Subject: Robot arms for the college workshops

We run the equipment programme for the state's technical colleges. From next year we want to put a six-axis jointed robot arm in each training workshop, to load lathes and mills, move parts and lay down sealant. We buy by open tender, about 150 arms a year for several years. Price weighs most in the award, so this has to be a low-priced arm for its class. Motors and wearing parts should be catalogue goods.

The arm must carry 4 kg, tool included, at a reach of 1200 mm from the first axis to the wrist centre. From base to flange, the joints should reach 150, 140, 180, 300, 300 and 450 degrees a second. The base and the forearm's roll need at least 150 degrees each way, and the wrist's bend at least 100. The flange must take 120 N, which is the payload in a hard emergency stop.

Our pedestals have four M12 threads on a 210 mm square. Our grippers fit ISO 9409-1-50-4-M6. The arm may weigh 65 kg at most, because the colleges lift it with a small workshop hoist. The control cabinet is a separate lot. It has 200 V servo amplifiers and a 24 V brake supply, and the arm must unplug from it.

The workshops are indoors, with chips, dust and coolant mist, but no hosing down. Students work nearby, so no cable or hose may hang outside the arm. It must not sink when the power fails, and every joint except the flange's own rotation needs a solid end stop.

College technicians will do the servicing with hand tools. They should be able to change any motor with the arm on its pedestal, to change any batteries without losing the joint positions, and to reset a joint's zero without measuring equipment.

The designer's answer:

**What 4 kg at 1200 mm asks of each joint**

The upper arm is 530 mm long. The wrist centre lies 592 mm along a forearm axis that is offset 65 mm from the elbow joint, and the shoulder joint stands 78 mm in front of the first axis. Stretched out, that gives 78 + 530 + √(592² + 65²) = 1204 mm.

The flange is 120 mm further on. At full stretch the payload loads J2 with 4 × 9.81 × 1.25 = 49 N·m, and the arm's own weight adds about 168, so J2 holds about 217 N·m. J3 holds about 81. Accelerating at 8, 5 and 6 rad/s² takes roughly 200, 325 and 130 N·m at J1, J2 and J3. These are estimates, to be confirmed on the first arm.

**Motors beside the joints, not on them**

A motor in line with the J2 reducer would end 56 + 46 + 140 = 242 mm from the arm's middle plane. With the motor low in the shoulder and a belt up to the reducer, the cover ends at 137 mm. J1 to J5 therefore have belts; J6 is driven directly.

The reducers are bought strain-wave units with their own crossed roller bearings. Rated torque is motor × ratio × 0.7, rounded down:

- J1: 750 W, 2.39 × 120 × 0.7 = 200 N·m, peak 433.
- J2: 750 W, 2.39 × 160 × 0.7 = 267 N·m, peak 433.
- J3: 400 W, 1.27 × 120 × 0.7 = 106 N·m, peak 204.
- J4 and J5: 150 W at 100:1. Hollow-shaft seals take up to 0.45 N·m, which leaves (0.48 × 2 − 0.45) × 50 × 0.8 = 20 N·m; I rate them at 17. A payload 100 mm beyond the flange loads J5 with 4 × 9.81 × 0.22 = 8.6 N·m.
- J6: 100 W, 0.32 × 50 × 0.7 = 11 N·m.

At the speeds asked for, J1's motor turns at 25 × 120 = 3000 rpm, and those of J4 and J5 at 50 × 100 = 5000 rpm. J2's, of the same size as J1's, turns at 23.3 × 1.6 × 101 = 3770 rpm. All the motors are therefore bought for 5000 rpm or more.

**Forks with a belt side and a cable side**

J2, J3 and J5 could each hang on one reducer bearing. I use forks instead: the reducer and belt sit on the right, and a hollow stub in a thin ball bearing on the left. The stubs of J2 and J3 have bores of 80 and 60 mm for the harness, and either side can be opened without disturbing the other.

Two bearings on one axis can fight each other. Each far-side bearing therefore floats 0.5 mm along its stub. The stub has 0.8 mm of play on diameter in its housing, so the bearing centres it before its screws are tightened.

J4 has no second bearing. By estimate its reducer carries about 58 N·m of tilt at rest and about 174 in a 3 g stop, against 187 allowed. That margin is thin.

**Keeping ten leads inside**

An outside cable pack is ruled out. Each motor has a power lead and an encoder lead. J1's motor stays in the base, so ten leads climb through hollow J1, eight pass J2, six J3, four J4 and two J5.

Each joint from J1 to J5 twists the leads that pass it over a free length between soft grips. J4 is the hardest case: 170° over 500 mm is 340° a metre, within the 360° for which the cable is specified. The leads of J5 and J6 part at slim couplers in the elbow, so J4's belt can be changed without pulling out the forearm's harness. One heavy-duty connector behind the base joins the arm to the cabinet.

**Hollow links for 150 arms a year**

About 22 kg of the arm is motors and reducers. The remaining 34 kg is mostly aluminium, and welded steel links with the same walls would weigh nearly three times as much, far over the 65 kg allowed for the arm. Milling hollow links from solid wastes most of the block, and die-casting tools for thirteen shapes would not pay at this volume.

The links and covers are therefore A356 sand castings, machined only where something seats. Link walls are generally 5 mm and cover walls about 3.5 to 4 mm, with 1.1° of draft and 2.5 mm of stock on the links' machined faces.

The upper arm is split along its middle plane. Each half's core then opens at the split, and the elbow goes in before the arm is closed. Five M6 screws and two dowels join the halves.

In the base, a conical deck carries the J1 reducer's overturning moment into the Ø250 wall. At an estimated 345 N·m over a corner of the foot, the pulled floor bolt sees 345 / (0.21 × √2) = 1160 N.

**Smaller pieces**

The tool flange is C45 steel, because its M6 threads are used at every tool change. Stubs, wrist ring and reducer pulleys are turned from 6061. Motor plates are laser-cut mild steel, slotted to move 1.5 mm either way for belt tension. J4's plate has 2 mm more travel at the slack end, and a spring plunger tensions its belt, which lies out of sight.

Motors, reducers, belts, bearings, seals and connectors are bought.

**Stops and zero positions**

J1's range is ±170°, so the stop lies just behind it: a nose on the shoulder meets a sleeved pin 160 mm from the axis. Peak torque puts 433 / 0.16 = 2.7 kN on the pin. J2 has two polyurethane buffers at the rear, and J3 one. In their other directions they meet bare casting. J4 has a pin in a groove, and J5's wrist ring meets the fork.

Each joint is zeroed by setting a gauge pin across both its links with the covers on. Two lithium cells back up the encoders, each through its own diode, so one can be changed at a time.

**Building and servicing it**

The shoulder, with the J1 reducer, goes onto the base. The upper arm is closed round the elbow on the bench and lowered between the shoulder's cheeks. The forearm follows with its wrist, then the tested harness, and last the gaskets and covers.

J2, J3 and J5 belts lie under the right-hand covers, and J4's motor and belt come out through the back of the elbow. J1's motor and belt come out only from below, behind the bottom plate.

**Check against the brief**

- Payload and reach: met on paper, 4 kg at 1204 mm; holding torque is within rating at J2 and J3.
- Speeds: the ratios give them with the motors at 5000 rpm or less, for which they are bought; to be tested.
- Travel: met, with ±170° at base and forearm and ±120° at the wrist.
- 120 N at the flange: J2 sees 120 × 1.25 + 168 = 318 N·m, below its 433 peak. Stopping the whole arm at 3 g would ask 3 × 217 = 651, so the cabinet's stopping ramps must be limited to the 8, 5 and 6 rad/s² above. As the cabinet is a separate lot, the buyer has to be asked to write this into it. J2 then sees about 325 N·m and stops from 2.44 rad/s in 0.5 s, and only after that do the brakes close. When the power fails, J2's brake alone can pass 3.2 × 1.6 × 101 = 517 N·m, so the size 32 reducers are bought with a momentary rating of 520 or more. A brake can grip harder than its rating, so the motor maker must first give its highest torque, and the reducer's rating must lie above what that passes. J4's bearing has only 187 − 174 = 13 N·m to spare at 3 g, and a payload centred 100 mm beyond the flange would take 12 of them. The tilt has to be worked out again from weighed parts, and J4 needs a reducer with a stronger bearing if it exceeds 187. To be tested.
- Mass: met. The budget was 49 kg; the links with their drives add up to about 56, under 65.
- Pedestal, flange and cabinet: met, with M12 on 210 mm, ISO 9409-1-50-4-M6, and one plug.
- No outside cables: met for the arm's own leads, missed for the gripper's, since no air hose or signal lead for it runs inside. Their way through the joints and the flange has to be worked out before release; a question to the buyer is which lines the grippers need.
- Chips and mist: gaskets, a lip seal at J1 and sealed bearings; to be tested.
- Power failure: every motor has a brake. J2's holds 517 N·m against 217, and J3's 1.5 × 1.2 × 101 = 182 against 81. Met on paper.
- End stops: fitted on J1 to J5; their strength in a full-speed overrun is to be tested. Such an overrun bends J1's pin, which is then replaced, and marks the castings at the bare stops of J2 and J3. The controller's limits come first, but this stays open: J2 and J3 need buffers at their bare stops too, and J1 a stop that survives, unless the buyer allows such damage.
- Service on the pedestal: missed for J1, whose motor and belt need the arm unbolted; met for the rest, with the arm slung, since the brakes of J2 to J5 act through the belts. A loosened belt lets the links fall, so a round sling comes with every arm. Before J2's or J3's motor is loosened, the other of the two joints brings the forearm level, for J2's motor also pointing the way the upper arm leans, and the forearm is hung from the workshop hoist 450 mm from the elbow joint. At full stretch the hook carries 217 / (0.53 + 0.45) = 221 N, and the hoist can lift the whole arm. At J4 and J5 only about 2 N·m is left once the gripper is off, which a hand can hold. For J1 the base needs a covered opening in its front wall, through which the motor comes out, and the belt too once the connector's insert has been unscrewed and passed through it, for that belt encloses ten leads; the opening's size and the strength of the wall that is left have to be worked out. The opening is not in the model that follows, and it holds up the release.
- Batteries and zeroing: met.
- Catalogue spares: met for motors, reducers, belts and bearings; missed for the cable harness, the flat gaskets, the J5 dust ring, the tubes and the guide in which the leads turn, J1's stop pin and the reducer pulleys, which are made to drawing. A question to the buyer: may these stay so, if their drawings are handed over with the arms?
- Price: not costed. It weighs most in the award, so the parts must be priced for 150 arms a year before we tender.

design.py (build123d, millimetres) builds the pieces and their assembly, and ends with product, the parts list, where each made piece names the folder of its shop programs. Part 1 of 4:

FILE: design.py
"""Six-axis jointed arm, 4 kg at 1200 mm: cast aluminium links, belt-driven strain-wave gears, harness inside."""

import math
from functools import cache
from typing import NamedTuple

from build123d import *


# Each link is drawn in its own frame: x forward, y to the robot's left, z up, origin on its axis.
PX, NX, PY, NY, PZ, NZ = (1, 0, 0), (-1, 0, 0), (0, 1, 0), (0, -1, 0), (0, 0, 1), (0, 0, -1)

# ---- Axes
HEADING = -45  # the arm points this far round from x; the foot's front faces -y
J2_X, J2_Z = 78, 480
UPPER_ARM = 530  # J2 to J3
J4_Z = 65  # J3 to the forearm's axis
FOREARM = 592  # J3 to the wrist centre, along that axis
HAND = 120  # wrist centre to the flange face

# ---- Foundry and machine shop. Deck, haunch and hub run out in fillets; the castings' other hidden corners are sharp, where a pattern maker would fillet them
WALL, COVER_WALL = 5, 3.5
DRAFT = math.tan(math.radians(1.1))
STOCK, RIM_STOCK = 2.5, 2  # on faces that are machined, and on the covers' rims
LEAD_IN = 0.5  # chamfer of bores and spigots
EDGE_BREAK = 0.3  # width of the break on the cut edges that a hand meets
PILOT = 3  # depth of the recess that centres a reducer
SLIP = 0.03  # play of a spigot or a bearing ring
FLOAT = 0.12  # play of the large spigots, which are set true before their screws are tightened
STUB_PLAY = 0.8  # round a stub's pilot and screws: its bearing centres it on the reducer's axis, and then its screws are tightened
END_PLAY = 0.5  # a far-side bearing floats on its stub, so that only the reducer locates a joint along its axis
GASKET, SEAM = 1, 0.85  # a gasket as cut and as squeezed
CLEARANCE = {3: 3.4, 4: 4.5, 5: 5.5, 6: 6.6}
COARSE_CLEARANCE = {3: 3.6, 4: 4.8, 5: 5.8}  # ISO 273
PITCH = {3: 0.5, 4: 0.7, 5: 0.8, 6: 1, 10: 1.5}
HEAD = {3: 5.5, 4: 7, 5: 8.5, 6: 10}  # ISO 4762
GAUGE, GAUGE_DEPTH = 6, 8  # each axis is zeroed by a gauge pin that goes into both of its links, with the covers on

# ---- Base
FOOT, FOOT_H, FOOT_BOLTS, FOOT_PAD = 254, 36, 210, 100
BASE_R, BASE_H, BASE_BORE_R = 125, 270, 120
FOOT_BLEND = 5
J1_Z, DECK_Z, DECK, DECK_RISE = 211, 201, 8, 33  # face of the J1 reducer; the conical deck that carries it
FLOOR_D, FLOOR_Z, FLOOR_T, FLOOR_PCD = 246, 6, 1.5, 226  # bottom plate
PANEL_Y, PANEL_Z, PANEL_W, PANEL_H, PANEL_T, PANEL_RIM = 134, 110, 144, 132, 6, 12  # connector plate
STOP_Y, STOP_Z, STOP_SOCKET, STOP_FLOOR = 160, 249, 38, 6  # the J1 stop's boss: axis, top, bore and the floor under it; the cast shoulder passes its sleeve by 4
STOP_BOSS = [(112, 64), (STOP_Y + 16, 30)]  # its width at root and tip
STOP_D, STOP_SLEEVE_D, STOP_H = 18, 26, 42  # its pin and sleeve
J1_ZERO, J1_LUG_Z = (-52, 124), (250, 263)  # at the rear, under the skirt
SEAL_D, SEAL_H, SEAL_SECTION = 237, 5, 6.5  # seat and section of the V-ring, type L
SQUEEZE = 0.3  # soft pieces are drawn as fitted, and so far into what they press on

# ---- Shoulder
SKIRT_R, SKIRT_Z, SKIRT_TOP, NOSE_R = 142, 273, 290, 168
SHOULDER_FLOOR, J1_HUB_R, HAUNCH_R, HAUNCH, HAUNCH_FILLET = 279, 76, 106, 8, 3  # floor, and the cone that carries it on the J1 hub
HUB_R, HUB_Y, HUB_BLEND = 87, 59, 5  # the upper arm's hub
DOME_BLEND = 8
CHEEK_IN, CHEEK_OUT, CHEEK_WALL = 61, 106, 6
SHOULDER_CROWN, SHOULDER_EDGE = 30, 30  # height of its covers, and width of their rounded edge
SHOULDER_SIDE = [(J2_X, J2_Z, HUB_R), (310, 269, 400), (-70, 248, 20), (73, 248, 18), (291, 290, -198)]
SHOULDER_SLOT = [(-140, 407, 5), (21, 392, -10), (65, 382, 26), (190, 347, 5), (190, 600, 5), (-140, 600, 5)]
SHOULDER_SILL = [(97, 347.5, -5), (107, 340, 5)]  # the round edge in front of the slot's floor, and the core's corner beyond it
SLOT_FLOOR = SHOULDER_SLOT[0][1] - SHOULDER_SLOT[0][2]
BUFFER_D, BUFFER_H, BUFFER_STUD, BUFFER_PAD, BUFFERS = 30, 12, 8, 3, [(-46, y) for y in (-30, 30)]  # J2's rear stop
J2_ZERO, ZERO_LUG_R, ZERO_LUG_T = (-55, 84), 7, 10  # from the J2 axis
SHOULDER_SCREWS = [(157.5, 461), (117, 551.5), (16, 533), (-54.5, 420), (111, 386), (-81, 303), (85, 303)]

# ---- Upper arm
OVAL_R, OVAL_LENGTH, OVAL_LEAN, OVAL_CROWN = 79, 219, 6, 26
FORK_IN, FORK_OUT, CROTCH_Z = 75, 108, 355
WAIST_Y, WAIST_Z, FLANK_R, ARM_EDGE = 53, 92, 380, 8
SCOOP_X, SCOOP_Z, SCOOP_LEAN, SCOOP_R = 58, 230, 19.5, 92
WAIST_SCREWS, HUB_SCREW_R, HUB_SCREW_ANGLES, SPLIT_SEAT = [(55, 170), (-74, 168)], 82, (0, 143, 250), 34
ARM_DOWELS, ARM_DOWEL_D, ARM_DOWEL_DEPTH = [(-79, -14), (-86, 272)], 6, 7.2  # pressed into the right half; depth of their seats in the left
ARM_DOWEL_TRAVEL = 1  # the upper one lies in a slot that points at the lower: it clocks the halves, and lets the two distances differ
ARM_RIBS, ARM_RIB_L, ARM_RIB_T = [(59, 108), (-71, 120)], 24, 8  # behind the places where J2's stops meet the wall, into which they run
STOP_NOTCH, STOP_NOTCH_R, STOP_NOTCH_Y = (90, UPPER_ARM - 72), 22, 84  # in the right cheek, for the elbow's stop boss
J3_ZERO = (-56, 67)  # from the J3 axis
J3_BUFFER_D, J3_BUFFER_ANGLE, J3_BUFFER_Y = 20, 201, 80.5  # J3's rear stop behind the right cheek, and where its face lies round the axis
J3_CLAMP_Z, J3_CLAMP_Y, J3_CLAMP_PITCH = 375, 90, 44

# ---- Elbow
ELBOW_Y, ELBOW_HUB_Y, ELBOW_HUB_R, ELBOW_EDGE = 67, 71, 60, 10
ELBOW_BACK, ELBOW_FRONT, ELBOW_TOP, ELBOW_R = -72, 145, 121.5, 79
ELBOW_SIDE = [(0, 0, ELBOW_R), (38, -18, 60), (131, -19, -21), (170, 22, 20), (170, ELBOW_TOP - 20, 20), (-90, ELBOW_TOP - 20, 20), (-90, -10, 20)]
ELBOW_COVER_DEPTH, ELBOW_COVER_LOW, ELBOW_COVER_EDGE, ELBOW_COVER_SLOPE = 50, -28, 8, 14
ELBOW_COVER_STEP = 20  # each screw lies in a step that takes off the cover's corner
ELBOW_SCREWS = [(y, z) for y in (-56, 56) for z in (-18, 111)]
ELBOW_STOP, ELBOW_STOP_Y, ELBOW_STOP_D, ELBOW_STOP_BLEND = (101, 38), 82, 24, 3.5
ELBOW_STOP_PAD_D, ELBOW_STOP_PAD = 40, 6  # behind that boss, which then breaks at about 40 kN
ELBOW_RIB_X, ELBOW_RIB_Z, ELBOW_RIB_W = 112, -9, 14  # on the underside, up to the J4 seam
J4_STOP_R, J4_STOP_D, J4_STOP_ANGLE, J4_GROOVE_W, J4_GROOVE_H = 54, 8, 172.5, 10, 5.5  # a pin in the elbow, a groove in the spacer
J4_ZERO_R = 64  # a notch across the seam, on the underside
ELBOW_SHELF_X, ELBOW_SHELF_Z, ELBOW_SHELF_PITCH = -66, 97, 84  # the ears of the harness shelf, clear of the J4 screws

# ---- Forearm
SPLICE = 271  # spacer to forearm
FORE_H, FORE_Y, SPACER_Y, TIP_R, PRONG_IN = 65.5, 65, 72, 55, 55
SPACER_TAPER = 1.5  # the spacer is lower at the elbow
FORE_CROWN, FORE_RISE = 21, 150  # height of its covers, and the length over which they reach it
FORK_DEPTH = 104
FORE_PAD_W, FORE_HEEL_X, FORE_HEEL_Z, FORE_RIB_W = 72, (285, 322), -74, 14  # the pad on the underside, its higher heel, and the rib from there to the splice
SPLICE_D, SPLICE_BOLTS = 96, [(y, z) for y in (-52, 52) for z in (-48, 48)]
SPLICE_DOWEL = (0, 56)
PRONG_PAD_D, PRONG_PAD_Y, DUST_PLAY = 72, 53.5, 0.3  # the machined face that guides the dust ring
FORE_SCREWS = [(x, side * z) for x, z in ((284, 58), (392, 58.5), (488, 55.5), (FOREARM, 48.5)) for side in (1, -1)] + [(FOREARM + 48.5, 0)]
J5_ZERO_R, J5_ZERO_ANGLE, J5_ZERO_TILT = 60, -37, 15  # the lug's hole; the wrist's meets it when the flange is tilted so far forward from straight down

# ---- Wrist
EAR_R, EAR_IN, EAR_OUT, LEFT_EAR_IN = 50, 31, 42, 19
RING_D, RING_TOP, RING_H, RING_PCD = 122, -68, 20, 112
STEP_D, STEP_H, FLANGE_PCD, HUB_D = 100, 16, 82, 94
J6_Z = -92  # face of the J6 reducer
TOOL_D, TOOL_H, TOOL_PCD, TOOL_RECESS = 63, 15, 50, 31.5  # ISO 9409-1-50-4-M6
GROMMET_D, GROMMET_H, GROMMET_Y, GROMMET_PITCH = 25, 6, 35.5, 5  # grips J6's two leads on the J5 axis, inside the stub
GROMMET_FREE_D = 26.6  # its holder squeezes it by a tenth of its wall
GROMMET_SEAT_D, GROMMET_SEAT_Y = 53, 32.5  # of its holder, behind the J5 bearing
WRIST_PIN, J6_ZERO = 4, (-43, 0)  # the wrist's dowels and J6's gauge pin


class Reducer(NamedTuple):
    """A sealed strain-wave unit. Its axis is z, the face of its ring z = 0, its housing above."""
    d: float
    length: float
    ring_d: float
    ring_h: float
    boss_d: float
    boss_h: float
    shaft_d: float
    bore: float
    front: float  # the hollow shaft stands out of the ring
    back: float  # and out of the housing
    ring_pcd: float
    ring_n: int
    pcd: float
    n: int
    screw: int
    shaft_pcd: float

    @property
    def top(self):
        return self.ring_h + self.length


class Motor(NamedTuple):
    """An AC servo with brake and absolute encoder. Its flange face is z = 0, its shaft points to +z, its sockets to +x."""
    square: float
    length: float
    flange: float
    pilot_d: float
    pilot_h: float
    pcd: float
    n: int
    screw: int
    shaft_d: float
    shaft: float
    key: float
    plate: float  # thickness of the plate that carries it


class Belt(NamedTuple):
    """An HTD belt stage."""
    pitch: float
    length: float
    width: float
    motor_teeth: int
    gear_teeth: int

    def tip_d(self, teeth):
        return round(teeth * self.pitch / math.pi - (1.14 if self.pitch == 5 else 0.76), 2)

    @property
    def groove(self):
        """A pulley's groove, ISO 13050 H5M and H3M: its radius and depth, the radius of its tips, and the angle of its flanks."""
        return (1.65, 2.2, 0.48, 6) if self.pitch == 5 else (0.95, 1.25, 0.3, 15)

    @property
    def face(self):
        return self.width + 1

    @property
    def centres(self):
        free = self.length - self.pitch * (self.motor_teeth + self.gear_teeth) / 2
        step = self.pitch * (self.gear_teeth - self.motor_teeth) / math.pi
        return round((free + math.sqrt(free**2 - 2 * step**2)) / 4, 2)


class Bearing(NamedTuple):
    bore: float
    d: float
    width: float


# ---- Drives
SIZE_32 = Reducer(142, 30, 115, 16, 85, 5, 45, 36, 9.5, 10, 100, 12, 132, 12, 5, 40.5)
SIZE_25 = Reducer(110, 22, 90, 15, 60, 4, 38, 29, 8.5, 10, 77, 12, 102, 12, 4, 33.5)
SIZE_20 = Reducer(90, 20, 70, 15, 50, 2, 30, 21, 7, 7, 62, 12, 84, 12, 3, 25.5)  # J4 has no second bearing: this one's bears 187 N m of tilt
FLAT_20 = Reducer(95, 14, 70, 5, 50, 2, 30, 21, 7, 5, 62, 8, 84, 12, 3, 25.5)
SIZE_17 = Reducer(80, 20, 60, 10, 0, 0, 24, 8, -5, -3, 50, 8, 72, 8, 3, 0)
MOTOR_750 = Motor(80, 140, 8, 70, 3, 90, 4, 5, 19, 35, 6, 6)
MOTOR_400 = Motor(60, 122, 6, 50, 3, 70, 4, 4, 14, 30, 5, 4)
MOTOR_150 = Motor(40, 104, 5, 30, 2.5, 46, 2, 4, 8, 25, 3, 5)
MOTOR_100 = MOTOR_150._replace(length=90)
J1_BELT, J2_BELT, J3_BELT = Belt(5, 300, 15, 30, 36), Belt(5, 520, 15, 30, 48), Belt(5, 630, 15, 30, 36)
J4_BELT, J5_BELT = Belt(3, 183, 9, 20, 40), Belt(3, 399, 9, 20, 40)
PULLEY_RIM = 1
J2_BEARING, J3_BEARING, J5_BEARING = Bearing(90, 115, 13), Bearing(70, 90, 10), Bearing(45, 58, 7)
J2_BELT_ANGLE = 233
J1_REACH, J2_REACH, J3_REACH, J4_REACH, J5_REACH = 7.5, -1, -5, 7, 3  # from a reducer's shaft end to its pulley's teeth
J1_SLOTS = [(x, y) for x in (-14, 22) for y in (-55, 55)]  # about the motor's axis, in its own frame
J2_SLOTS = [(-51, -28), (50, -28), (50, 28), (-10, 50)]
J3_SLOTS = [(x, y) for x in (-44, 44) for y in (-31, 58)]
WRIST_PLATE, WRIST_SLOTS = (42, 76), [(x, y) for x in (-12, 12) for y in (-31, 31)]
SLOT_TRAVEL, J4_SLACK = 3, 2  # J4's belt goes on out of sight, and its slots are so much longer at the slack end
YOKE_W, YOKE_WINDOW = 34, (32, 22)  # the J4 motor plate reaches up round the harness to a spring plunger
PLUNGER_D, PLUNGER_L, PLUNGER_NOSE, PLUNGER_BOSS = 10, 30, 2.5, 10  # its thread, its body, its pin as fitted, and the wall that it is screwed through
J2_STUB_PCD, J3_STUB_PCD, J5_STUB_PCD = 128, 102, 62
J2_STUB_Y, J3_STUB_Y, J5_STUB_Y = 72, 84, 62
J1_TUBE_D, J4_TUBE_D, J1_TUBE_PCD, J4_TUBE_PCD, TUBE_FLANGE = 33, 19, 58, 40, 3
CLAMP_T, CLAMP_R, CLAMP_W = 1.5, 1.5, 12  # sheet, bend radius and width of the harness clamps
J5_CLAMP_X, J5_CLAMP_Y, J5_CLAMP_Z, J5_CLAMP_PITCH = 330, -34, 20, 30  # on a lug in the forearm, between the twist of J4 and that of J5
GUIDE_X, GUIDE_PITCH, GUIDE_W, GUIDE_FOOT = FOREARM - 95, 30, 10, 4  # J6's leads turn freely in a guide on the left prong
GUIDE_EYE, GUIDE_EYE_Z, GUIDE_WALL = (16, 10.5), 9, 2.2  # a coupler passes it
SHELF_T, SHELF_FOOT, SHELF_HOLE, SHELF_BRIDGE, TONGUE = 3, 14, 14.5, (22, 34), 22  # harness shelves: sheet, foot, its hole, the bridge, and the width under a tie
BASE_SHELF_PITCH, TIE = 100, (4.8, 1.2)
PLUGS, PLUG_NOSE = {"power": (14, 11, 8), "encoder": (14, 9, 8)}, 4
SOCKET_BACK, SOCKET_SIDE, MOTOR_TIE_BACK, MOTOR_CAP = 8, 6, 20, 16  # from a motor's rear end and from its middle
COUPLERS = {"power": (10, 36), "encoder": (8.5, 30)}  # diameter and length; they pass the J4 tube beside the other leads
COUPLER_ROW = 2 * (COUPLERS["power"][0] + 0.1)
BASE_TIES, ELBOW_TIES = [(56, TONGUE)], [(16, TONGUE), (58, COUPLER_ROW), (100, TONGUE)]  # place along the shelf, and width
J5_MOUTH_R = 5  # the stub's rounded mouth

# ---- Connector plate; x across it, y up, from its middle
INLET_Y, INLET_CUT, INLET_HOLES, INLET_FLANGE = -30, (82, 35), (103, 32), 6  # bulkhead housing, size 16B
INSERT, INSERT_NECK, INSERT_Z, INSERT_H, INSERT_HOLES = (80, 34), (64, 34), 12, 6, (72, 24)
BOARD, BOARD_AT, BOARD_HOLES, BOARD_T, STANDOFF = (50, 38), (-31, 25), (42, 30), 1.6, 10
BOARD_R, BOARD_CELL_PLUGS, BOARD_OUTLET = 2, [(13, 6), (13, -6)], (0, 12)
HOLDER, HOLDER_AT, CELL_PITCH = (57, 34, 16), (29, 27), 16.4
HATCH, HATCH_T, HATCH_HOLES, HATCH_WINDOW = (76, 58), 4, (62, 48), (60, 37)
EARTH_AT = (-30, -3)

# ---- Sizes that follow
J1_TOP = J1_Z + SIZE_32.top
J1_MOTOR_Y = -J1_BELT.centres
J1_MOTOR_Z = J1_Z - SIZE_32.front - J1_REACH - MOTOR_750.shaft
J1_TUBE_Z = J1_TOP + SIZE_32.back + 5
J2_Y = PILOT - HUB_Y  # face of the J2 reducer
J2_MOTOR = (J2_X + J2_BELT.centres * math.cos(math.radians(J2_BELT_ANGLE)), J2_Z + J2_BELT.centres * math.sin(math.radians(J2_BELT_ANGLE)))
J2_MOTOR_Y = J2_Y - SIZE_32.top - SIZE_32.back - J2_REACH - J2_BELT.face + MOTOR_750.shaft
J3_Y = PILOT - ELBOW_HUB_Y
J3_MOTOR_Y = J3_Y - SIZE_25.top - SIZE_25.back - J3_REACH - J3_BELT.face + MOTOR_400.shaft
J4_X = ELBOW_FRONT - PILOT
J4_WALL = J4_X - SIZE_20.front
J4_MOTOR_X = J4_WALL - J4_REACH - MOTOR_150.shaft
J4_MOTOR_Z = J4_Z - J4_BELT.centres
PLUNGER_X, PLUNGER_Z = J4_MOTOR_X + MOTOR_150.plate / 2, ELBOW_TOP + 1
J4_TUBE_X = J4_X + SIZE_20.top + SIZE_20.back + 3
J5_Y = -PRONG_IN - PILOT
J5_MOTOR_X = FOREARM - J5_BELT.centres
J5_MOTOR_Y = J5_Y - FLAT_20.front - J5_REACH - J5_BELT.face + MOTOR_150.shaft


# ================================================================ Outlines, bodies and holes

def flank(y):
    """The plane of a side view at y: its x is forward, its y up."""
    return Plane((0, y, 0), x_dir=PX, z_dir=NY)


def across(x):
    """The plane of a cross-section at x: its x is to the left, its y up."""
    return Plane((x, 0, 0), x_dir=PY, z_dir=PX)


def level(z):
    return Plane.XY.offset(z)


def at(point, way=PZ, x_dir=None):
    """The place at a point with its z along way."""
    return Location(Plane(point, x_dir=x_dir or (PY if way[0] else PX), z_dir=way))


def polar(r, degrees, centre=(0, 0)):
    return centre[0] + r * math.cos(math.radians(degrees)), centre[1] + r * math.sin(math.radians(degrees))


def circle_of(pcd, n, centre=(0, 0), start=None):
    """A bolt circle that straddles the axes."""
    return [polar(pcd / 2, (180 / n if start is None else start) + 360 * k / n, centre) for k in range(n)]


def corners_of(size, centre=(0, 0)):
    return [(centre[0] + i * size[0] / 2, centre[1] + j * size[1] / 2) for i, j in ((-1, -1), (1, -1), (1, 1), (-1, 1))]


def rounded(x0, x1, y0, y1, r):
    """The corner circles of a rectangle."""
    return [(x0 + r, y0 + r, r), (x1 - r, y0 + r, r), (x1 - r, y1 - r, r), (x0 + r, y1 - r, r)]


def outline(circles, grow=0):
    """Arcs and tangents that run anticlockwise round circles (x, y, r), hollow where r is negative."""
    pairs = list(zip(circles, [*circles[1:], circles[0]]))
    normals = [math.degrees(math.atan2(b[1] - a[1], b[0] - a[0]) - math.acos((a[2] - b[2]) / math.dist(a[:2], b[:2]))) for a, b in pairs]
    edges = []
    for (a, b), before, after in zip(pairs, [normals[-1], *normals], normals):
        turn = (after - before) % 360 if a[2] > 0 else -((before - after) % 360)
        edges.append(Edge.make_three_point_arc(*(polar(a[2] + grow, before + turn * k / 2, a) for k in range(3))))
        edges.append(Edge.make_line(polar(a[2] + grow, after, a), polar(b[2] + grow, after, b)))
    return Wire(edges)


def drawn(circles, plane, *stations):
    """A straight-sided body through an outline at stations (place, growth)."""
    return Solid.make_loft([plane(place) * outline(circles, grow) for place, grow in stations], ruled=True)


def parted(circles, half, grow=0, plane=flank, rim=None):
    """A body that reaches half to each side of its parting, with draft; the outline is true at rim."""
    rim = rim or half
    return drawn(circles, plane, *((s * half, grow + (rim - abs(s) * half) * DRAFT) for s in (-1, 0, 1)))


def prism(circles, plane, a, b, grow=0):
    return drawn(circles, plane, (a, grow), (b, grow))


def pegs(plane, points, d, a, b, d_end=None):
    """Round bosses at points of a plane, from a to b."""
    ends = [(plane(a).from_local_coords(p), plane(b).from_local_coords(p)) for p in points]
    if d_end:
        return [Solid.make_cone(d / 2, d_end / 2, abs(b - a), Plane(p, z_dir=q - p)) for p, q in ends]
    return [Solid.make_cylinder(d / 2, abs(b - a), Plane(p, z_dir=q - p)) for p, q in ends]


def block(x=(-900, 900), y=(-900, 900), z=(-900, 900)):
    return Solid.make_box(x[1] - x[0], y[1] - y[0], z[1] - z[0], Plane((x[0], y[0], z[0])))


def spun(*points):
    """A body turned about z from (r, z) corners; a corner (r, z, radius) is rounded."""
    face = Face(Wire.make_polygon([(p[0], 0, p[1]) for p in points]))
    for r, z, radius in (p for p in points if len(p) == 3):
        face = face.fillet_2d(radius, [face.vertices().sort_by_distance((r, 0, z))[0]])
    return Solid.revolve(face, 360, Axis.Z)


class Holes(NamedTuple):
    """Like holes, from their mouths along way. A seat is spot-faced down to its point, from depth above it, and may run out sideways."""
    kind: str
    mouths: list
    way: tuple
    d: float
    depth: float
    through: bool = False
    runs: list = ()


def holes(kind, plane, points, way, d, depth, through=False):
    return Holes(kind, [plane.from_local_coords(p) for p in points], way, d, depth, through)


def notches(z, points, angles, d, depth):
    """Seats on a cover that open toward its edge."""
    return holes("seat", level(z), points, NZ, d, depth)._replace(runs=[Vector(*polar(2 * d, a)) for a in angles])


def cut_holes(*tables):
    """Cuts holes in the part that is being built. Bores get their lead-in."""
    for h in tables:
        r = h.d / 2
        if h.kind == "seat":
            tool = Solid.make_cylinder(r, h.depth, level(-h.depth))
        elif h.kind == "bore":
            tool = spun((0, 0), (r + LEAD_IN, 0), (r, LEAD_IN), (r, h.depth), (0, h.depth))
        else:
            tool = Solid.make_cylinder(r, h.depth)
        add([at(p, h.way) * tool for p in h.mouths], mode=Mode.SUBTRACT)
        for p, run in zip(h.mouths, h.runs):
            add(at(p, h.way, run) * block((0, run.length), (-r, r), (-h.depth, 0)), mode=Mode.SUBTRACT)


def contour(steps, side):
    """(r, z) corners along turned steps (d, z0, z1), outside (1) or inside (-1), with a chamfer on each standing edge."""
    points = []
    for k, (d, z0, z1) in enumerate(steps):
        r, c = d / 2, min(LEAD_IN, (z1 - z0) * 0.3)
        low = k == 0 or (d - steps[k - 1][0]) * side > 2 * c
        high = k == len(steps) - 1 or (d - steps[k + 1][0]) * side > 2 * c
        points += [(r - side * c, z0), (r, z0 + c)] if low and d else [(r, z0)]
        points += [(r, z1 - c), (r - side * c, z1)] if high and d else [(r, z1)]
    return points


class Turned(NamedTuple):
    """Steps (d, z0, z1) of a lathe piece."""
    outside: list
    inside: list

    @property
    def section(self):
        return contour(self.outside, 1) + contour(self.inside, -1)[::-1]


def turn(steps):
    """Revolves turned steps into the part that is being built."""
    revolve(Face(Wire.make_polygon([(r, 0, z) for r, z in steps.section])), axis=Axis.Z)


AXIS = [(0, 0)]


# ================================================================ Base

PANEL = rounded(-PANEL_W / 2, PANEL_W / 2, -PANEL_H / 2, PANEL_H / 2, 8)
PANEL_SCREWS = [(x * (PANEL_W - PANEL_RIM) / 2, y * (PANEL_H - PANEL_RIM) / 2) for x in (-1, 0, 1) for y in (-1, 1)]
J1_BOSSES = [(-y, J1_MOTOR_Y + x) for x, y in J1_SLOTS]
J1_PLATE_Z = J1_MOTOR_Z + MOTOR_750.plate
STOP_FOOT = STOP_Z - STOP_SOCKET - STOP_FLOOR
BASE_HOLES = {
    "floor recess": holes("bore", level(0), AXIS, PZ, FLOOR_D, FLOOR_Z),
    "floor": holes("tap", level(FLOOR_Z), circle_of(FLOOR_PCD, 4), PZ, 4, 9),
    "location": holes("ream", level(0), [(-FOOT_BOLTS / 2, 80), (FOOT_BOLTS / 2, 80)], PZ, 8, 12),
    "plate seats": holes("seat", level(J1_PLATE_Z), J1_BOSSES, PZ, 18, 4),
    "plate": holes("tap", level(J1_PLATE_Z), J1_BOSSES, PZ, 5, 12.5),
    "ring seats": holes("seat", level(DECK_Z), circle_of(SIZE_32.ring_pcd, SIZE_32.ring_n), PZ, 10, 4),
    "bolt seats": holes("seat", level(FOOT_H - 1), corners_of((FOOT_BOLTS, FOOT_BOLTS)), NZ, 26, 6),
    "bolts": holes("drill", level(0), corners_of((FOOT_BOLTS, FOOT_BOLTS)), PZ, 13.5, FOOT_H, True),
    "deck": holes("seat", level(J1_Z + PILOT), AXIS, NZ, 132, 4),
    "pilot": holes("bore", level(J1_Z + PILOT), AXIS, NZ, SIZE_32.ring_d, PILOT),
    "ring": holes("drill", level(J1_Z), circle_of(SIZE_32.ring_pcd, SIZE_32.ring_n), NZ, CLEARANCE[5], J1_Z - DECK_Z, True),
    "panel": holes("tap", flank(PANEL_Y), [(x, PANEL_Z + y) for x, y in PANEL_SCREWS], NY, 4, 8.5),
    "stop seat": holes("seat", level(STOP_Z), [(0, STOP_Y)], NZ, STOP_SLEEVE_D + 2, 4),
    "stop": holes("bore", level(STOP_Z), [(0, STOP_Y)], NZ, STOP_D, STOP_SOCKET),
    "stop screw": holes("drill", level(STOP_FOOT), [(0, STOP_Y)], PZ, CLEARANCE[6], STOP_FLOOR, True),
    "stop screw seat": holes("seat", level(STOP_FOOT), [(0, STOP_Y)], PZ, 12, 4),
    "zero": holes("ream", level(J1_LUG_Z[1] + 1), [J1_ZERO], NZ, GAUGE, J1_LUG_Z[1] - J1_LUG_Z[0] + 2, True),
}


@cache
def base_outer():
    foot = rounded(-FOOT / 2, FOOT / 2, -STOCK, FOOT_H, 3)
    rear = PANEL_Y + STOCK
    with BuildPart() as body:
        add(parted(foot, FOOT / 2 - 1))
        fillet([e for side in (0, -1) for e in body.edges().group_by(Axis.Y)[side]], 2.5)
        add(pegs(level, AXIS, 2 * BASE_R, 0, BASE_H + STOCK))
        blend = spun((0, FOOT_H - 2), (BASE_R + FOOT_BLEND + 1, FOOT_H - 2), (BASE_R + FOOT_BLEND + 1, FOOT_H), (BASE_R - 0.3, FOOT_H + 1.5, FOOT_BLEND), (BASE_R - 0.3, FOOT_H + 12), (0, FOOT_H + 12))
        add(blend & block((0.5 - FOOT / 2, FOOT / 2 - 0.5), (1.5 - FOOT / 2, FOOT / 2 - 1.5)))
        add(drawn(rounded(-FOOT_PAD / 2, FOOT_PAD / 2, -2, FOOT_H - 0.5, 2), flank, (-FOOT / 2 - 1, 0), (-BASE_R + 2, 0.3)))
        add(drawn([(x, PANEL_Z + y, r) for x, y, r in PANEL], flank, (95, 1.2), (rear, 0)))  # connector box
        tip = STOP_BOSS[-1][0]
        add(Solid.make_loft([flank(y) * outline(rounded(-w / 2, w / 2, STOP_FOOT - 1, STOP_Z + 1, 4), (tip - y) * DRAFT) for y, w in STOP_BOSS]))
        add(drawn(rounded(J1_ZERO[0] - ZERO_LUG_R, J1_ZERO[0] + ZERO_LUG_R, *J1_LUG_Z, 3), flank, (J1_ZERO[1] - 18, 0.5), (J1_ZERO[1] + ZERO_LUG_R, 0)))
    return body.part


@cache
def base_room():
    window = [(x, PANEL_Z + y, 4) for x, y in corners_of((PANEL_W - 2 * PANEL_RIM - 8, PANEL_H - 2 * PANEL_RIM - 8))]
    under, top, lip = DECK_Z - 2, J1_Z + PILOT + STOCK, SEAL_D / 2 - 4
    with BuildPart() as room:
        add(spun((0, -8), (BASE_BORE_R, -8), (BASE_BORE_R, DECK_Z + DECK_RISE, 4), (58, under), (32, under), (32, J1_Z + 2), (53, J1_Z + 2), (53.5, top), (71, top, 10),
                 (BASE_BORE_R, DECK_Z + DECK_RISE + DECK, 6), (BASE_BORE_R, BASE_H - 13), (lip, BASE_H - 7), (lip, BASE_H + 8), (0, BASE_H + 8)))
        add(prism(window, flank, 80, PANEL_Y + 8))
        add(prism([(x + math.copysign(PANEL_RIM - WALL - 1, x), z, r) for x, z, r in window], flank, 80, PANEL_Y - PANEL_RIM))
        for boss in J1_BOSSES:
            deck = under + (DECK_RISE + 2) * (math.hypot(*boss) - 58) / (BASE_BORE_R - 58)
            add(pegs(level, [boss], 14, J1_PLATE_Z - 2, round(deck) + 5.5, 17), mode=Mode.SUBTRACT)
        add(pegs(level, circle_of(FLOOR_PCD + 4, 4), 16, 3, 22), mode=Mode.SUBTRACT)
    return room.part


def make_base():
    with BuildPart() as base:
        add(base_outer())
        add(base_room(), mode=Mode.SUBTRACT)
        add([block(z=(-20, 0)), block(z=(BASE_H, 300)), block(y=(PANEL_Y, 200), z=(0, STOP_FOOT - 10))], mode=Mode.SUBTRACT)
        with BuildSketch(level(BASE_H)):  # seat of the dust seal
            Circle(BASE_R + 5)
            Circle(SEAL_D / 2, mode=Mode.SUBTRACT)
        extrude(amount=-SEAL_H, mode=Mode.SUBTRACT)
        cut_holes(*BASE_HOLES.values())
    return base.part


# ================================================================ Shoulder

J2 = (J2_X, J2_Z)
J2_SEAT = J2_Y - SIZE_32.ring_h
J2_BOSSES = [(J2_MOTOR[0] + x, J2_MOTOR[1] + y) for x, y in J2_SLOTS]
J2_LUG = (J2_X + J2_ZERO[0], J2_Z + J2_ZERO[1])
BUFFER_Z = SLOT_FLOOR + BUFFER_PAD
SHOULDER_RIM_Z = SKIRT_TOP + 1  # lower edge of the covers
SHOULDER_HOLES = {
    "J1 pilot": holes("bore", level(J1_TOP - PILOT), AXIS, PZ, SIZE_32.d + FLOAT, PILOT),
    "J1 housing": holes("tap", level(J1_TOP), circle_of(SIZE_32.pcd, SIZE_32.n), PZ, 5, 11.5),
    "tube seat": holes("seat", level(J1_TUBE_Z), AXIS, PZ, 72, 4),
    "tube bore": holes("bore", level(J1_TUBE_Z), AXIS, PZ, J1_TUBE_D + 1, SHOULDER_FLOOR - J1_TUBE_Z, True),
    "tube": holes("tap", level(J1_TUBE_Z), circle_of(J1_TUBE_PCD, 3), PZ, 3, SHOULDER_FLOOR - J1_TUBE_Z, True),
    "J2 face": holes("seat", flank(J2_SEAT - PILOT), [J2], PY, SIZE_32.d + 4, 4),
    "J2 pilot": holes("bore", flank(J2_SEAT - PILOT), [J2], PY, SIZE_32.d + FLOAT, PILOT),
    "J2 passage": holes("bore", flank(J2_SEAT), [J2], PY, SIZE_32.ring_d + 2, -J2_SEAT - CHEEK_IN, True),
    "J2 housing": holes("tap", flank(J2_SEAT), circle_of(SIZE_32.pcd, SIZE_32.n, J2), PY, 5, -J2_SEAT - CHEEK_IN, True),
    "plate seats": holes("seat", flank(J2_MOTOR_Y), J2_BOSSES, PY, 22, 20),
    "plate": holes("tap", flank(J2_MOTOR_Y), J2_BOSSES, PY, 5, 10.5),
    "right cover": holes("tap", flank(-CHEEK_OUT), SHOULDER_SCREWS, PY, 5, 10),
    "stub seat": holes("seat", flank(J2_STUB_Y), [J2], NY, SIZE_32.d, 4),
    "stub bore": holes("bore", flank(J2_STUB_Y), [J2], NY, J2_BEARING.d + 1, J2_STUB_Y - CHEEK_IN, True),
    "stub": holes("tap", flank(J2_STUB_Y), circle_of(J2_STUB_PCD, 6, J2), NY, 5, J2_STUB_Y - CHEEK_IN, True),
    "left cover": holes("tap", flank(CHEEK_OUT), SHOULDER_SCREWS, NY, 5, 10),
    "J1 zero": holes("ream", level(SKIRT_Z), [(-J1_ZERO[1], J1_ZERO[0])], PZ, GAUGE, GAUGE_DEPTH),  # meets the base's lug when the arm points to the front of the foot
    "J2 zero": holes("ream", flank(CHEEK_IN + ZERO_LUG_T), [J2_LUG], NY, GAUGE, ZERO_LUG_T, True),
    "buffers": holes("tap", level(BUFFER_Z), BUFFERS, NZ, 6, BUFFER_PAD + WALL + 0.5, True),
}


@cache
def shoulder_outer():
    """Skirt, domes and body, before the fork's slot is taken out."""
    under, hub, foot = SKIRT_Z - STOCK, J1_TOP - PILOT - STOCK, SKIRT_TOP - 2.5
    trunk = parted(SHOULDER_SIDE, CHEEK_OUT + STOCK, rim=CHEEK_OUT)
    nose = [(SKIRT_R - 12, SKIRT_Z + 3, 2), (NOSE_R - 2, SKIRT_Z + 3, 2), (NOSE_R - 3, SKIRT_Z + 6.5, 2), (SKIRT_R + 4, SKIRT_TOP - 4, 3), (SKIRT_R - 12, SKIRT_TOP - 4, 2)]
    with BuildPart() as body:
        add(trunk & block(z=(foot, 900)))
        add(spun((0, 283), (139, 283), (114, 318, 70), (70, 345), (0, 345)) & block(y=(-102, 102), z=(foot, 900)))
        fillet([e for e in body.edges(Select.NEW) if e.position_at(0.5).X > 0 and e.position_at(0.5).Z > foot + 0.5], DOME_BLEND)
        add(trunk & block(z=(SKIRT_Z + 3, foot)))
        add(spun((0, hub), (J1_HUB_R, hub), (J1_HUB_R, SKIRT_Z - HAUNCH, 6), (SKIRT_R, under), (SKIRT_R, SKIRT_TOP - 2, 2), (100, SKIRT_TOP + 0.4), (0, SKIRT_TOP + 0.4)))
        add(drawn(nose, flank, (-11, 0), (0, 0.4), (11, 0)))
        lug = [(*J2_LUG, ZERO_LUG_R), (J2_X + 0.8 * J2_ZERO[0], J2_Z + 0.8 * J2_ZERO[1], ZERO_LUG_R + 2)]
        add(drawn(lug, flank, (0, (CHEEK_IN + ZERO_LUG_T) * DRAFT), (CHEEK_IN + ZERO_LUG_T, 0)))
    return body.part


def shoulder_slot(grow=0):
    side_view = SHOULDER_SLOT if grow else [*SHOULDER_SLOT[:3], *SHOULDER_SILL, (SHOULDER_SLOT[3][0], *SHOULDER_SILL[-1][1:]), *SHOULDER_SLOT[4:]]
    with BuildPart() as slot:
        add(prism(side_view, flank, -CHEEK_IN - grow, CHEEK_IN + grow, min(grow, WALL + 0.5)))
        fillet([e for side in (0, -1) for e in slot.edges().group_by(Axis.Y)[side]], 4.5 + grow * 0.9)
        if not grow:
            add(pegs(level, BUFFERS, BUFFER_D + 4, SLOT_FLOOR - 1, BUFFER_Z, BUFFER_D + 1), mode=Mode.SUBTRACT)
    return slot.part


@cache
def shoulder_room():
    rim = CHEEK_OUT + STOCK
    inner = CHEEK_IN + CHEEK_WALL
    with BuildPart() as room:
        add(parted(SHOULDER_SIDE, rim + 1, -WALL, rim=CHEEK_OUT) & block(z=(SHOULDER_RIM_Z + 6, 900)))
        add(spun((0, SHOULDER_FLOOR), (135, SHOULDER_FLOOR, 5), (110.5, 314, 65), (68, 340), (0, 340)) & block(y=(-99, 99)))
        add(shoulder_slot(CHEEK_WALL), mode=Mode.SUBTRACT)
        add([block((x, 120), (-inner, -CHEEK_IN), (SKIRT_Z, z)) for x, z in ((27, 332), (36, 372))], mode=Mode.SUBTRACT)  # bulkhead, stepped back for the motor's plugs
        add(pegs(flank, [J2], SIZE_32.d + 30, -CHEEK_IN - 1, J2_SEAT - PILOT - 1.5), mode=Mode.SUBTRACT)
        add(pegs(flank, [J2], SIZE_32.d - 2, CHEEK_IN + 1, J2_STUB_Y + STOCK), mode=Mode.SUBTRACT)
        add(pegs(flank, J2_BOSSES[1:], 13, -CHEEK_IN - 1, J2_MOTOR_Y - 2), mode=Mode.SUBTRACT)
        add(pegs(level, [(-J1_ZERO[1], J1_ZERO[0])], 15, SKIRT_Z, SKIRT_Z + GAUGE_DEPTH + 6), mode=Mode.SUBTRACT)
        add(prism([(*J2_BOSSES[0], 6.5), (J2_BOSSES[0][0] - 16, J2_BOSSES[0][1], 8)], flank, J2_MOTOR_Y - 2, J2_MOTOR_Y + 15), mode=Mode.SUBTRACT)
        for side in (-1, 1):
            add(pegs(flank, SHOULDER_SCREWS, 13, side * (CHEEK_OUT - 18), side * (rim + 2)), mode=Mode.SUBTRACT)
        add(pegs(flank, [J2], SIZE_32.ring_d - 5, -rim, rim))
    return room.part


def shoulder_recess():
    """The hollow over the J1 reducer."""
    return spun((0, J1_TOP - 12), (58, J1_TOP - 12), (57, J1_TUBE_Z - 2, 4), (0, J1_TUBE_Z - 2))


def make_shoulder():
    with BuildPart() as shoulder:
        add(shoulder_outer())
        add([shoulder_slot(), shoulder_recess()], mode=Mode.SUBTRACT)
        add(shoulder_room(), mode=Mode.SUBTRACT)
        add([block(y=y, z=(SHOULDER_RIM_Z - 0.5, 900)) for y in ((-200, -CHEEK_OUT), (CHEEK_OUT, 200))], mode=Mode.SUBTRACT)
        add([spun((HAUNCH_R, 200), (200, 200), (200, SKIRT_Z), (HAUNCH_R, SKIRT_Z, HAUNCH_FILLET)), block(z=(200, J1_TOP - PILOT))], mode=Mode.SUBTRACT)
        cut_holes(*SHOULDER_HOLES.values())
    return shoulder.part


def shoulder_hood(side, wall=0):
    """A shoulder cover's skin: flat with a round edge at the hub, and at its foot round like the skirt."""
    rim, face = outline(SHOULDER_SIDE), CHEEK_OUT + SEAM
    marks = [(rim.position_at(k / 64), rim.tangent_at(k / 64)) for k in range(64)]
    marks = sorted((m for m in marks if m[0].Y > 262), key=lambda m: (math.atan2(m[0].Y - 400, m[0].X - 20) + math.pi / 2) % math.tau)
    wires = []
    for degrees in (-8, 6, 20, 34, 48, 62, 76, 90):
        rise = (SHOULDER_CROWN - wall) * math.sin(math.radians(degrees))
        top = wall + (SHOULDER_EDGE - wall) * (1 - math.cos(math.radians(max(degrees, 0)))) + 0.07 * rise
        foot = math.sqrt((SKIRT_R - 1) ** 2 - face**2) - math.sqrt((SKIRT_R - 1 - wall * 0.9) ** 2 - (face + rise) ** 2)
        points = []
        for p, t in marks:
            low = min(max((430 - p.Y) / 140, 0), 1)
            inset = top + (foot - top) * low * low * (3 - 2 * low) if degrees > 0 else top
            points.append((p.X - t.Y * inset, side * (face + rise), p.Y + t.X * inset))
        wires.append(Wire([Edge.make_spline(points, parameters=list(range(len(points)))), Edge.make_line(points[-1], points[0])]))
    return Solid.make_loft(wires)


def shoulder_cover_holes(side):
    """Seats round the hub, seats at the thinner foot, and the holes under both."""
    face, way = CHEEK_OUT + SEAM, (0, -side, 0)
    groups = ((7, SHOULDER_SCREWS[:3]), (3, SHOULDER_SCREWS[3:]))
    return ([holes("seat", flank(side * (face + grip)), points, way, 12, 24) for grip, points in groups]
            + [holes("drill", flank(side * (face + grip)), points, way, CLEARANCE[5], grip, True) for grip, points in groups])


def shoulder_cover_bodies(side):
    """Its outer body and its room."""
    face = CHEEK_OUT + SEAM
    low = lambda z, lean: Plane((0, side * face, z), z_dir=(0, -side * lean, 1))
    with BuildPart() as outer:
        add(shoulder_hood(side))
        split(bisect_by=low(SHOULDER_RIM_Z, 0.025))
        split(bisect_by=Plane((0, side * (face - RIM_STOCK), 0), z_dir=(0, side, 0)))
    with BuildPart() as room:
        add(shoulder_hood(side, COVER_WALL))
        split(bisect_by=low(SHOULDER_RIM_Z + 5, 0.05))
        add(pegs(flank, SHOULDER_SCREWS, 17, side * (face - 6), side * (face + 30), 19), mode=Mode.SUBTRACT)
    return outer.part, room.part


def cover(outer, room, tables, rim=Plane.XY):
    """A cast shell, faced on its rim, with seats and holes for its screws."""
    with BuildPart() as shell:
        add(outer)
        add(room, mode=Mode.SUBTRACT)
        split(bisect_by=rim)
        cut_holes(*tables)
    return shell.part


def shoulder_cover(side):
    return cover(*shoulder_cover_bodies(side), shoulder_cover_holes(side), Plane((0, side * (CHEEK_OUT + SEAM), 0), z_dir=(0, side, 0)))


def make_left_shoulder_cover():
    return shoulder_cover(1)


def make_right_shoulder_cover():
    return shoulder_cover(-1)


# ================================================================ Upper arm: two halves, screwed together from the left

J3 = (0, UPPER_ARM)
DOWN_OVAL = 270 - OVAL_LEAN
OVAL_FOOT = polar(OVAL_LENGTH, DOWN_OVAL, J3)
OVAL = [(*J3, OVAL_R), (*OVAL_FOOT, OVAL_R)]
ARM_SIDE = [(0, 0, HUB_R - 2), (98, 66, -30), (*polar(OVAL_R + 400, -OVAL_LEAN, OVAL_FOOT), -400), *OVAL, (-279, 170, -200), (-102, 58, -30)]
OVAL_SCREWS = [polar(OVAL_R - 6, a - OVAL_LEAN, c) for c, angles in ((J3, (9, 90, 171)), (OVAL_FOOT, (180, 270, 0))) for a in angles]
SPLIT_SCREWS = WAIST_SCREWS + [polar(HUB_SCREW_R, a) for a in HUB_SCREW_ANGLES]
J3_SEAT = J3_Y - SIZE_25.ring_h
J3_MOTOR = polar(J3_BELT.centres, DOWN_OVAL, J3)
J3_BOSSES = [polar(y, 90 - OVAL_LEAN, polar(x, -OVAL_LEAN, J3_MOTOR)) for x, y in J3_SLOTS]
ARM_DOWEL_ANGLE = math.degrees(math.atan2(ARM_DOWELS[1][1] - ARM_DOWELS[0][1], ARM_DOWELS[1][0] - ARM_DOWELS[0][0]))
HUB_WALL = 10
J3_LUG = (J3_ZERO[0], UPPER_ARM + J3_ZERO[1])
J3_CLAMP_X = round((J3_CLAMP_Z - UPPER_ARM) * math.tan(math.radians(OVAL_LEAN)))
J3_CLAMP_SCREWS = [(J3_CLAMP_X + s * J3_CLAMP_PITCH / 2, J3_CLAMP_Z) for s in (-1, 1)]
J3_STOP_R = math.hypot(*ELBOW_STOP)


def behind_buffer(r, depth):
    """The point of the side view that lies r from the J3 axis along the face of J3's buffer, and depth behind its seat."""
    return polar(BUFFER_H + depth, J3_BUFFER_ANGLE + 90, polar(r, J3_BUFFER_ANGLE, J3))


J3_BUFFER_X, J3_BUFFER_Z = behind_buffer(J3_STOP_R, 0)
J3_BUFFER_WAY = Vector(math.sin(math.radians(J3_BUFFER_ANGLE)), -DRAFT, -math.cos(math.radians(J3_BUFFER_ANGLE))).normalized()  # square to the lug's draft
RIGHT_ARM_HOLES = {
    "hub face": holes("seat", flank(-HUB_Y), AXIS, PY, 2 * HUB_R + 2, 4),
    "J2 pilot": holes("bore", flank(-HUB_Y), AXIS, PY, SIZE_32.ring_d, PILOT),
    "ring seats": holes("seat", flank(J2_Y + HUB_WALL), circle_of(SIZE_32.ring_pcd, SIZE_32.ring_n), NY, 10, 4),
    "ring": holes("drill", flank(J2_Y + HUB_WALL), circle_of(SIZE_32.ring_pcd, SIZE_32.ring_n), NY, CLEARANCE[5], HUB_WALL, True),
    "split": holes("tap", flank(0), SPLIT_SCREWS, NY, 6, 14),
    "dowels": holes("ream", flank(0), ARM_DOWELS, NY, ARM_DOWEL_D, 9),
    "J3 face": holes("seat", flank(J3_SEAT - PILOT), [J3], PY, SIZE_25.d + 14, 4),
    "J3 pilot": holes("bore", flank(J3_SEAT - PILOT), [J3], PY, SIZE_25.d, PILOT),
    "J3 passage": holes("bore", flank(J3_SEAT), [J3], PY, SIZE_25.ring_d + 2, -J3_SEAT - FORK_IN, True),
    "J3 housing": holes("tap", flank(J3_SEAT), circle_of(SIZE_25.pcd, SIZE_25.n, J3), PY, 4, -J3_SEAT - FORK_IN, True),
    "plate seats": holes("seat", flank(J3_MOTOR_Y), J3_BOSSES, PY, 20, 16),
    "plate": holes("tap", flank(J3_MOTOR_Y), J3_BOSSES, PY, 5, 10),
    "cover": holes("tap", flank(-FORK_OUT), OVAL_SCREWS, PY, 5, 11),
    "buffer": Holes("tap", [Vector(J3_BUFFER_X, -J3_BUFFER_Y, J3_BUFFER_Z)], tuple(-J3_BUFFER_WAY), 6, BUFFER_STUD + 1.5),
}

LEFT_ARM_HOLES = {
    "hub face": holes("seat", flank(HUB_Y), AXIS, NY, 2 * HUB_R + 2, 4),
    "bearing": holes("bore", flank(HUB_Y), AXIS, NY, J2_BEARING.d + SLIP, J2_BEARING.width),
    "passage": holes("opening", flank(HUB_Y - J2_BEARING.width), AXIS, NY, J2_BEARING.d - 4, 4, True),
    "split seats": holes("seat", flank(SPLIT_SEAT), SPLIT_SCREWS, NY, 14, 36),
    "split": holes("drill", flank(0), SPLIT_SCREWS, PY, CLEARANCE[6], SPLIT_SEAT, True),
    "dowel": holes("ream", flank(0), ARM_DOWELS[:1], PY, ARM_DOWEL_D, ARM_DOWEL_DEPTH),
    "stub seat": holes("seat", flank(J3_STUB_Y), [J3], NY, SIZE_25.d + 8, 4),
    "stub bore": holes("bore", flank(J3_STUB_Y), [J3], NY, J3_BEARING.d + 1, J3_STUB_Y - FORK_IN, True),
    "stub": holes("tap", flank(J3_STUB_Y), circle_of(J3_STUB_PCD, 6, J3, start=0), NY, 4, J3_STUB_Y - FORK_IN, True),
    "cover": holes("tap", flank(FORK_OUT), OVAL_SCREWS, NY, 5, 11),
    "clamp seat": holes("seat", flank(J3_CLAMP_Y), J3_CLAMP_SCREWS[:1], NY, 20, 4)._replace(runs=[Vector(J3_CLAMP_PITCH, 0, 0)]),
    "clamp end": holes("seat", flank(J3_CLAMP_Y), J3_CLAMP_SCREWS[1:], NY, 20, 4),
    "clamp": holes("tap", flank(J3_CLAMP_Y), J3_CLAMP_SCREWS, NY, 4, 8),
    "J2 zero": holes("ream", flank(WAIST_Y), [J2_ZERO], NY, GAUGE, GAUGE_DEPTH),
    "J3 zero": holes("ream", flank(FORK_IN + ZERO_LUG_T), [J3_LUG], NY, GAUGE, ZERO_LUG_T, True),
}


def arm_waist(wall, reach):
    """The left half's trunk, out to reach: side outline and hollow flank, with a round edge between them."""
    with BuildPart() as trunk:
        add(drawn(ARM_SIDE, flank, (-STOCK - wall, (FORK_OUT + STOCK + wall) * DRAFT - wall), (135, (FORK_OUT - 135) * DRAFT - wall)))
        add([block(y=(WAIST_Y - wall, 200), z=(-200, WAIST_Z)), *pegs(across, [(WAIST_Y + FLANK_R, WAIST_Z)], 2 * (FLANK_R + wall), -200, 200)], mode=Mode.SUBTRACT)
        fillet([e for e in trunk.edges() if all(WAIST_Y - wall - 1 < e.position_at(t).Y < 135.1 for t in (0, 1)) and e.position_at(0.5).Y < 134 and abs(e.position_at(0.5).Z - WAIST_Z) > 0.01], ARM_EDGE - wall)
        split(bisect_by=flank(reach))
    return trunk.part


def buffer_lug(side):
    """Carries J3's rear buffer in the way of the elbow's stop boss.."""
    half = J3_BUFFER_D / 2
    circles = [(*behind_buffer(r, depth), 3) for r, depth in ((72, 3), (J3_STOP_R + half - 1, 3), (J3_STOP_R + half - 1, 13), (66, 36))]
    return drawn(circles, flank, *((side * (J3_BUFFER_Y + y), -y * DRAFT) for y in (-half, half + 1)))


def arm_fork(wall=0, side=1):
    """The room between the cheeks, the scoop in front of it, and on the right the notch for the elbow's stop boss."""
    half = FORK_IN + wall * CHEEK_WALL / WALL
    lean = Vector(*polar(1, 90 + SCOOP_LEAN))
    start = Vector(*polar(SCOOP_R, SCOOP_LEAN, (SCOOP_X, SCOOP_Z))) - lean * 30
    with BuildPart() as fork:
        add(Solid.make_cylinder(SCOOP_R + wall, 230, Plane((start.X, 0, start.Y), x_dir=PY, z_dir=(lean.X, 0, lean.Y))) & block(y=(-half, half)))
        add(prism(rounded(-half, half, CROTCH_Z - wall, UPPER_ARM + 130, 12 + wall), across, -130, 130))
        if side < 0:
            add(pegs(flank, [STOP_NOTCH], 2 * STOP_NOTCH_R, 5 - FORK_IN, -STOP_NOTCH_Y))
            add(buffer_lug(side), mode=Mode.SUBTRACT)
    return fork.part


@cache
def arm_outer(side):
    """A half before the fork is taken out."""
    face = FORK_OUT + STOCK
    with BuildPart() as body:
        add(arm_waist(0, face))
        add(pegs(flank, AXIS, 2 * (HUB_R + (HUB_Y + STOCK) * DRAFT), -STOCK, HUB_Y + STOCK, 2 * (HUB_R - STOCK * DRAFT)))
        fillet([e for e in body.edges(Select.NEW) if e.position_at(0.5).Y > 0], HUB_BLEND)
        add(pegs(flank, [OVAL_FOOT], 2 * OVAL_R + 1.2, 60, face, 2 * OVAL_R - 0.8))
        if side > 0:
            lug = [(*J3_LUG, ZERO_LUG_R), (0.8 * J3_ZERO[0], UPPER_ARM + 0.8 * J3_ZERO[1], ZERO_LUG_R + 2)]
            add(drawn(lug, flank, (-STOCK, (FORK_IN + ZERO_LUG_T) * DRAFT), (FORK_IN + ZERO_LUG_T, 0)))
        else:
            add(buffer_lug(1))
    return body.part if side > 0 else body.part.mirror(Plane.XZ)


@cache
def arm_room(side):
    face = FORK_OUT + STOCK
    hub = HUB_Y - J2_BEARING.width - 4 if side > 0 else -J2_Y - HUB_WALL - 1.6
    with BuildPart() as room:
        add(arm_waist(WALL, FORK_OUT - 9))
        add(prism(OVAL, flank, 62, face + 1, -WALL - 0.5))
        add(arm_fork(WALL), mode=Mode.SUBTRACT)
        add(pegs(flank, AXIS, 128, hub, HUB_Y), mode=Mode.SUBTRACT)
        add(pegs(flank, SPLIT_SCREWS, 22 if side > 0 else 15, -10, 72) + pegs(flank, ARM_DOWELS, 15, -10, 15), mode=Mode.SUBTRACT)
        add([prism([(x + s * (ARM_RIB_L - ARM_RIB_T) / 2, z, ARM_RIB_T / 2) for s in (-1, 1)], flank, -10, WAIST_Y) for x, z in ARM_RIBS], mode=Mode.SUBTRACT)
        add(pegs(flank, OVAL_SCREWS, 13, FORK_OUT - 17, face + 2), mode=Mode.SUBTRACT)
        if side > 0:
            add(pegs(flank, [J3], SIZE_25.d + 5, FORK_IN + 1, J3_STUB_Y + STOCK), mode=Mode.SUBTRACT)
            add(prism([(*p, 7) for p in J3_CLAMP_SCREWS], flank, FORK_IN + 1, J3_CLAMP_Y + 2), mode=Mode.SUBTRACT)
            add(pegs(flank, [J2_ZERO], 15, WAIST_Y - GAUGE_DEPTH - 5, WAIST_Y), mode=Mode.SUBTRACT)
        else:
            add(pegs(flank, [J3], SIZE_25.d + 11, FORK_IN + 1, PILOT - J3_SEAT + 1.5), mode=Mode.SUBTRACT)
            add(pegs(flank, [STOP_NOTCH], 2 * (STOP_NOTCH_R + CHEEK_WALL), FORK_IN + 1, STOP_NOTCH_Y + WALL), mode=Mode.SUBTRACT)
            add(pegs(flank, J3_BOSSES[1::2], 14, FORK_IN - 12, 2 - J3_MOTOR_Y), mode=Mode.SUBTRACT)
            for x, z in J3_BOSSES[::2]:
                rim = (OVAL_FOOT[0] + 1.22 * (x - OVAL_FOOT[0]), OVAL_FOOT[1] + 1.22 * (z - OVAL_FOOT[1]))
                add(prism([(x, z, 7), (*rim, 8)], flank, FORK_IN + 7, 2 - J3_MOTOR_Y), mode=Mode.SUBTRACT)
        add(pegs(flank, AXIS, J2_BEARING.d - 10 if side > 0 else 70, 30, HUB_Y + STOCK + 1))
        add(pegs(flank, [J3], SIZE_25.ring_d - 5, FORK_IN - 1, FORK_OUT))
    return room.part if side > 0 else room.part.mirror(Plane.XZ)


def arm_half(side, tables):
    with BuildPart() as half:
        add(arm_outer(side))
        add(arm_fork(side=side), mode=Mode.SUBTRACT)
        add(arm_room(side), mode=Mode.SUBTRACT)
        add(block(y=sorted((0, side * FORK_OUT))), mode=Mode.INTERSECT)
        cut_holes(*tables.values())
    return half.part


def dowel_slot():
    """The upper dowel's seat in the left half, on the split."""
    with BuildSketch(flank(0)) as slot:
        with Locations(ARM_DOWELS[1]):
            SlotCenterToCenter(ARM_DOWEL_TRAVEL, ARM_DOWEL_D, rotation=ARM_DOWEL_ANGLE)
    return slot.face().moved(Location(flank(0)))


def make_left_arm_half():
    with BuildPart() as half:
        add(arm_half(1, LEFT_ARM_HOLES))
        extrude(dowel_slot(), amount=ARM_DOWEL_DEPTH, dir=PY, mode=Mode.SUBTRACT)
    return half.part


def make_right_arm_half():
    return arm_half(-1, RIGHT_ARM_HOLES)


OVAL_FLAT = [(s * OVAL_LENGTH / 2, 0, OVAL_R) for s in (1, -1)]
OVAL_FLAT_SCREWS = [polar(OVAL_R - 6, a, c) for c, angles in zip(OVAL_FLAT, ((-90, 0, 90), (99, 180, 261))) for a in angles]
OVAL_COVER_HOLES = [holes("seat", level(8), OVAL_FLAT_SCREWS, NZ, 12, 20), holes("drill", level(8), OVAL_FLAT_SCREWS, NZ, CLEARANCE[5], 8, True)]


def oval_cover_bodies():
    with BuildPart() as room:
        add(drawn(OVAL_FLAT, level, (-3, 0.7 - COVER_WALL), (OVAL_CROWN - COVER_WALL, -7.1 - COVER_WALL)))
        fillet(room.edges().group_by(Axis.Z)[-1], 9)
        add(pegs(level, OVAL_FLAT_SCREWS, 18, -4, OVAL_CROWN, 20), mode=Mode.SUBTRACT)
    with BuildPart() as outer:
        add(drawn(OVAL_FLAT, level, (-RIM_STOCK, 0.5), (OVAL_CROWN, -8)))
        fillet(outer.edges().group_by(Axis.Z)[-1], 13)
    return outer.part, room.part


def make_oval_cover():
    return cover(*oval_cover_bodies(), OVAL_COVER_HOLES)


# ================================================================ Elbow

# The section of the forearm's root: round corners, all four sides a little crowned.
CORNER = 10
SECTION = [(s * y, s * z, r) for s in (1, -1) for y, z, r in ((SPACER_Y - CORNER - 1.5, CORNER - FORE_H, CORNER), (SPACER_Y - 120, 0, 120), (SPACER_Y - CORNER - 1.5, FORE_H - CORNER, CORNER), (0, FORE_H - 18.7, 20))]
J4 = (0, J4_Z)
J4_BOSSES = [(y, J4_MOTOR_Z - x) for x, y in WRIST_SLOTS]
J4_PLATE_X = J4_MOTOR_X + MOTOR_150.plate
J4_PIN = (J4_STOP_R, J4_Z)
ELBOW_EARS = [(s * ELBOW_SHELF_PITCH / 2, ELBOW_SHELF_Z) for s in (-1, 1)]
ELBOW_WALL = 8
ELBOW_HATCH = rounded(-51, 51, -17, 111, 12)


def zero_notch(x, axis_z, way):
    """One half of the notch in which J4's gauge pin lies across the seam."""
    return holes("seat", across(x + way[0] * GAUGE_DEPTH), [(0, axis_z - J4_ZERO_R)], way, GAUGE, GAUGE_DEPTH + 2)._replace(runs=[Vector(0, 0, ELBOW_RIB_Z - GAUGE)])
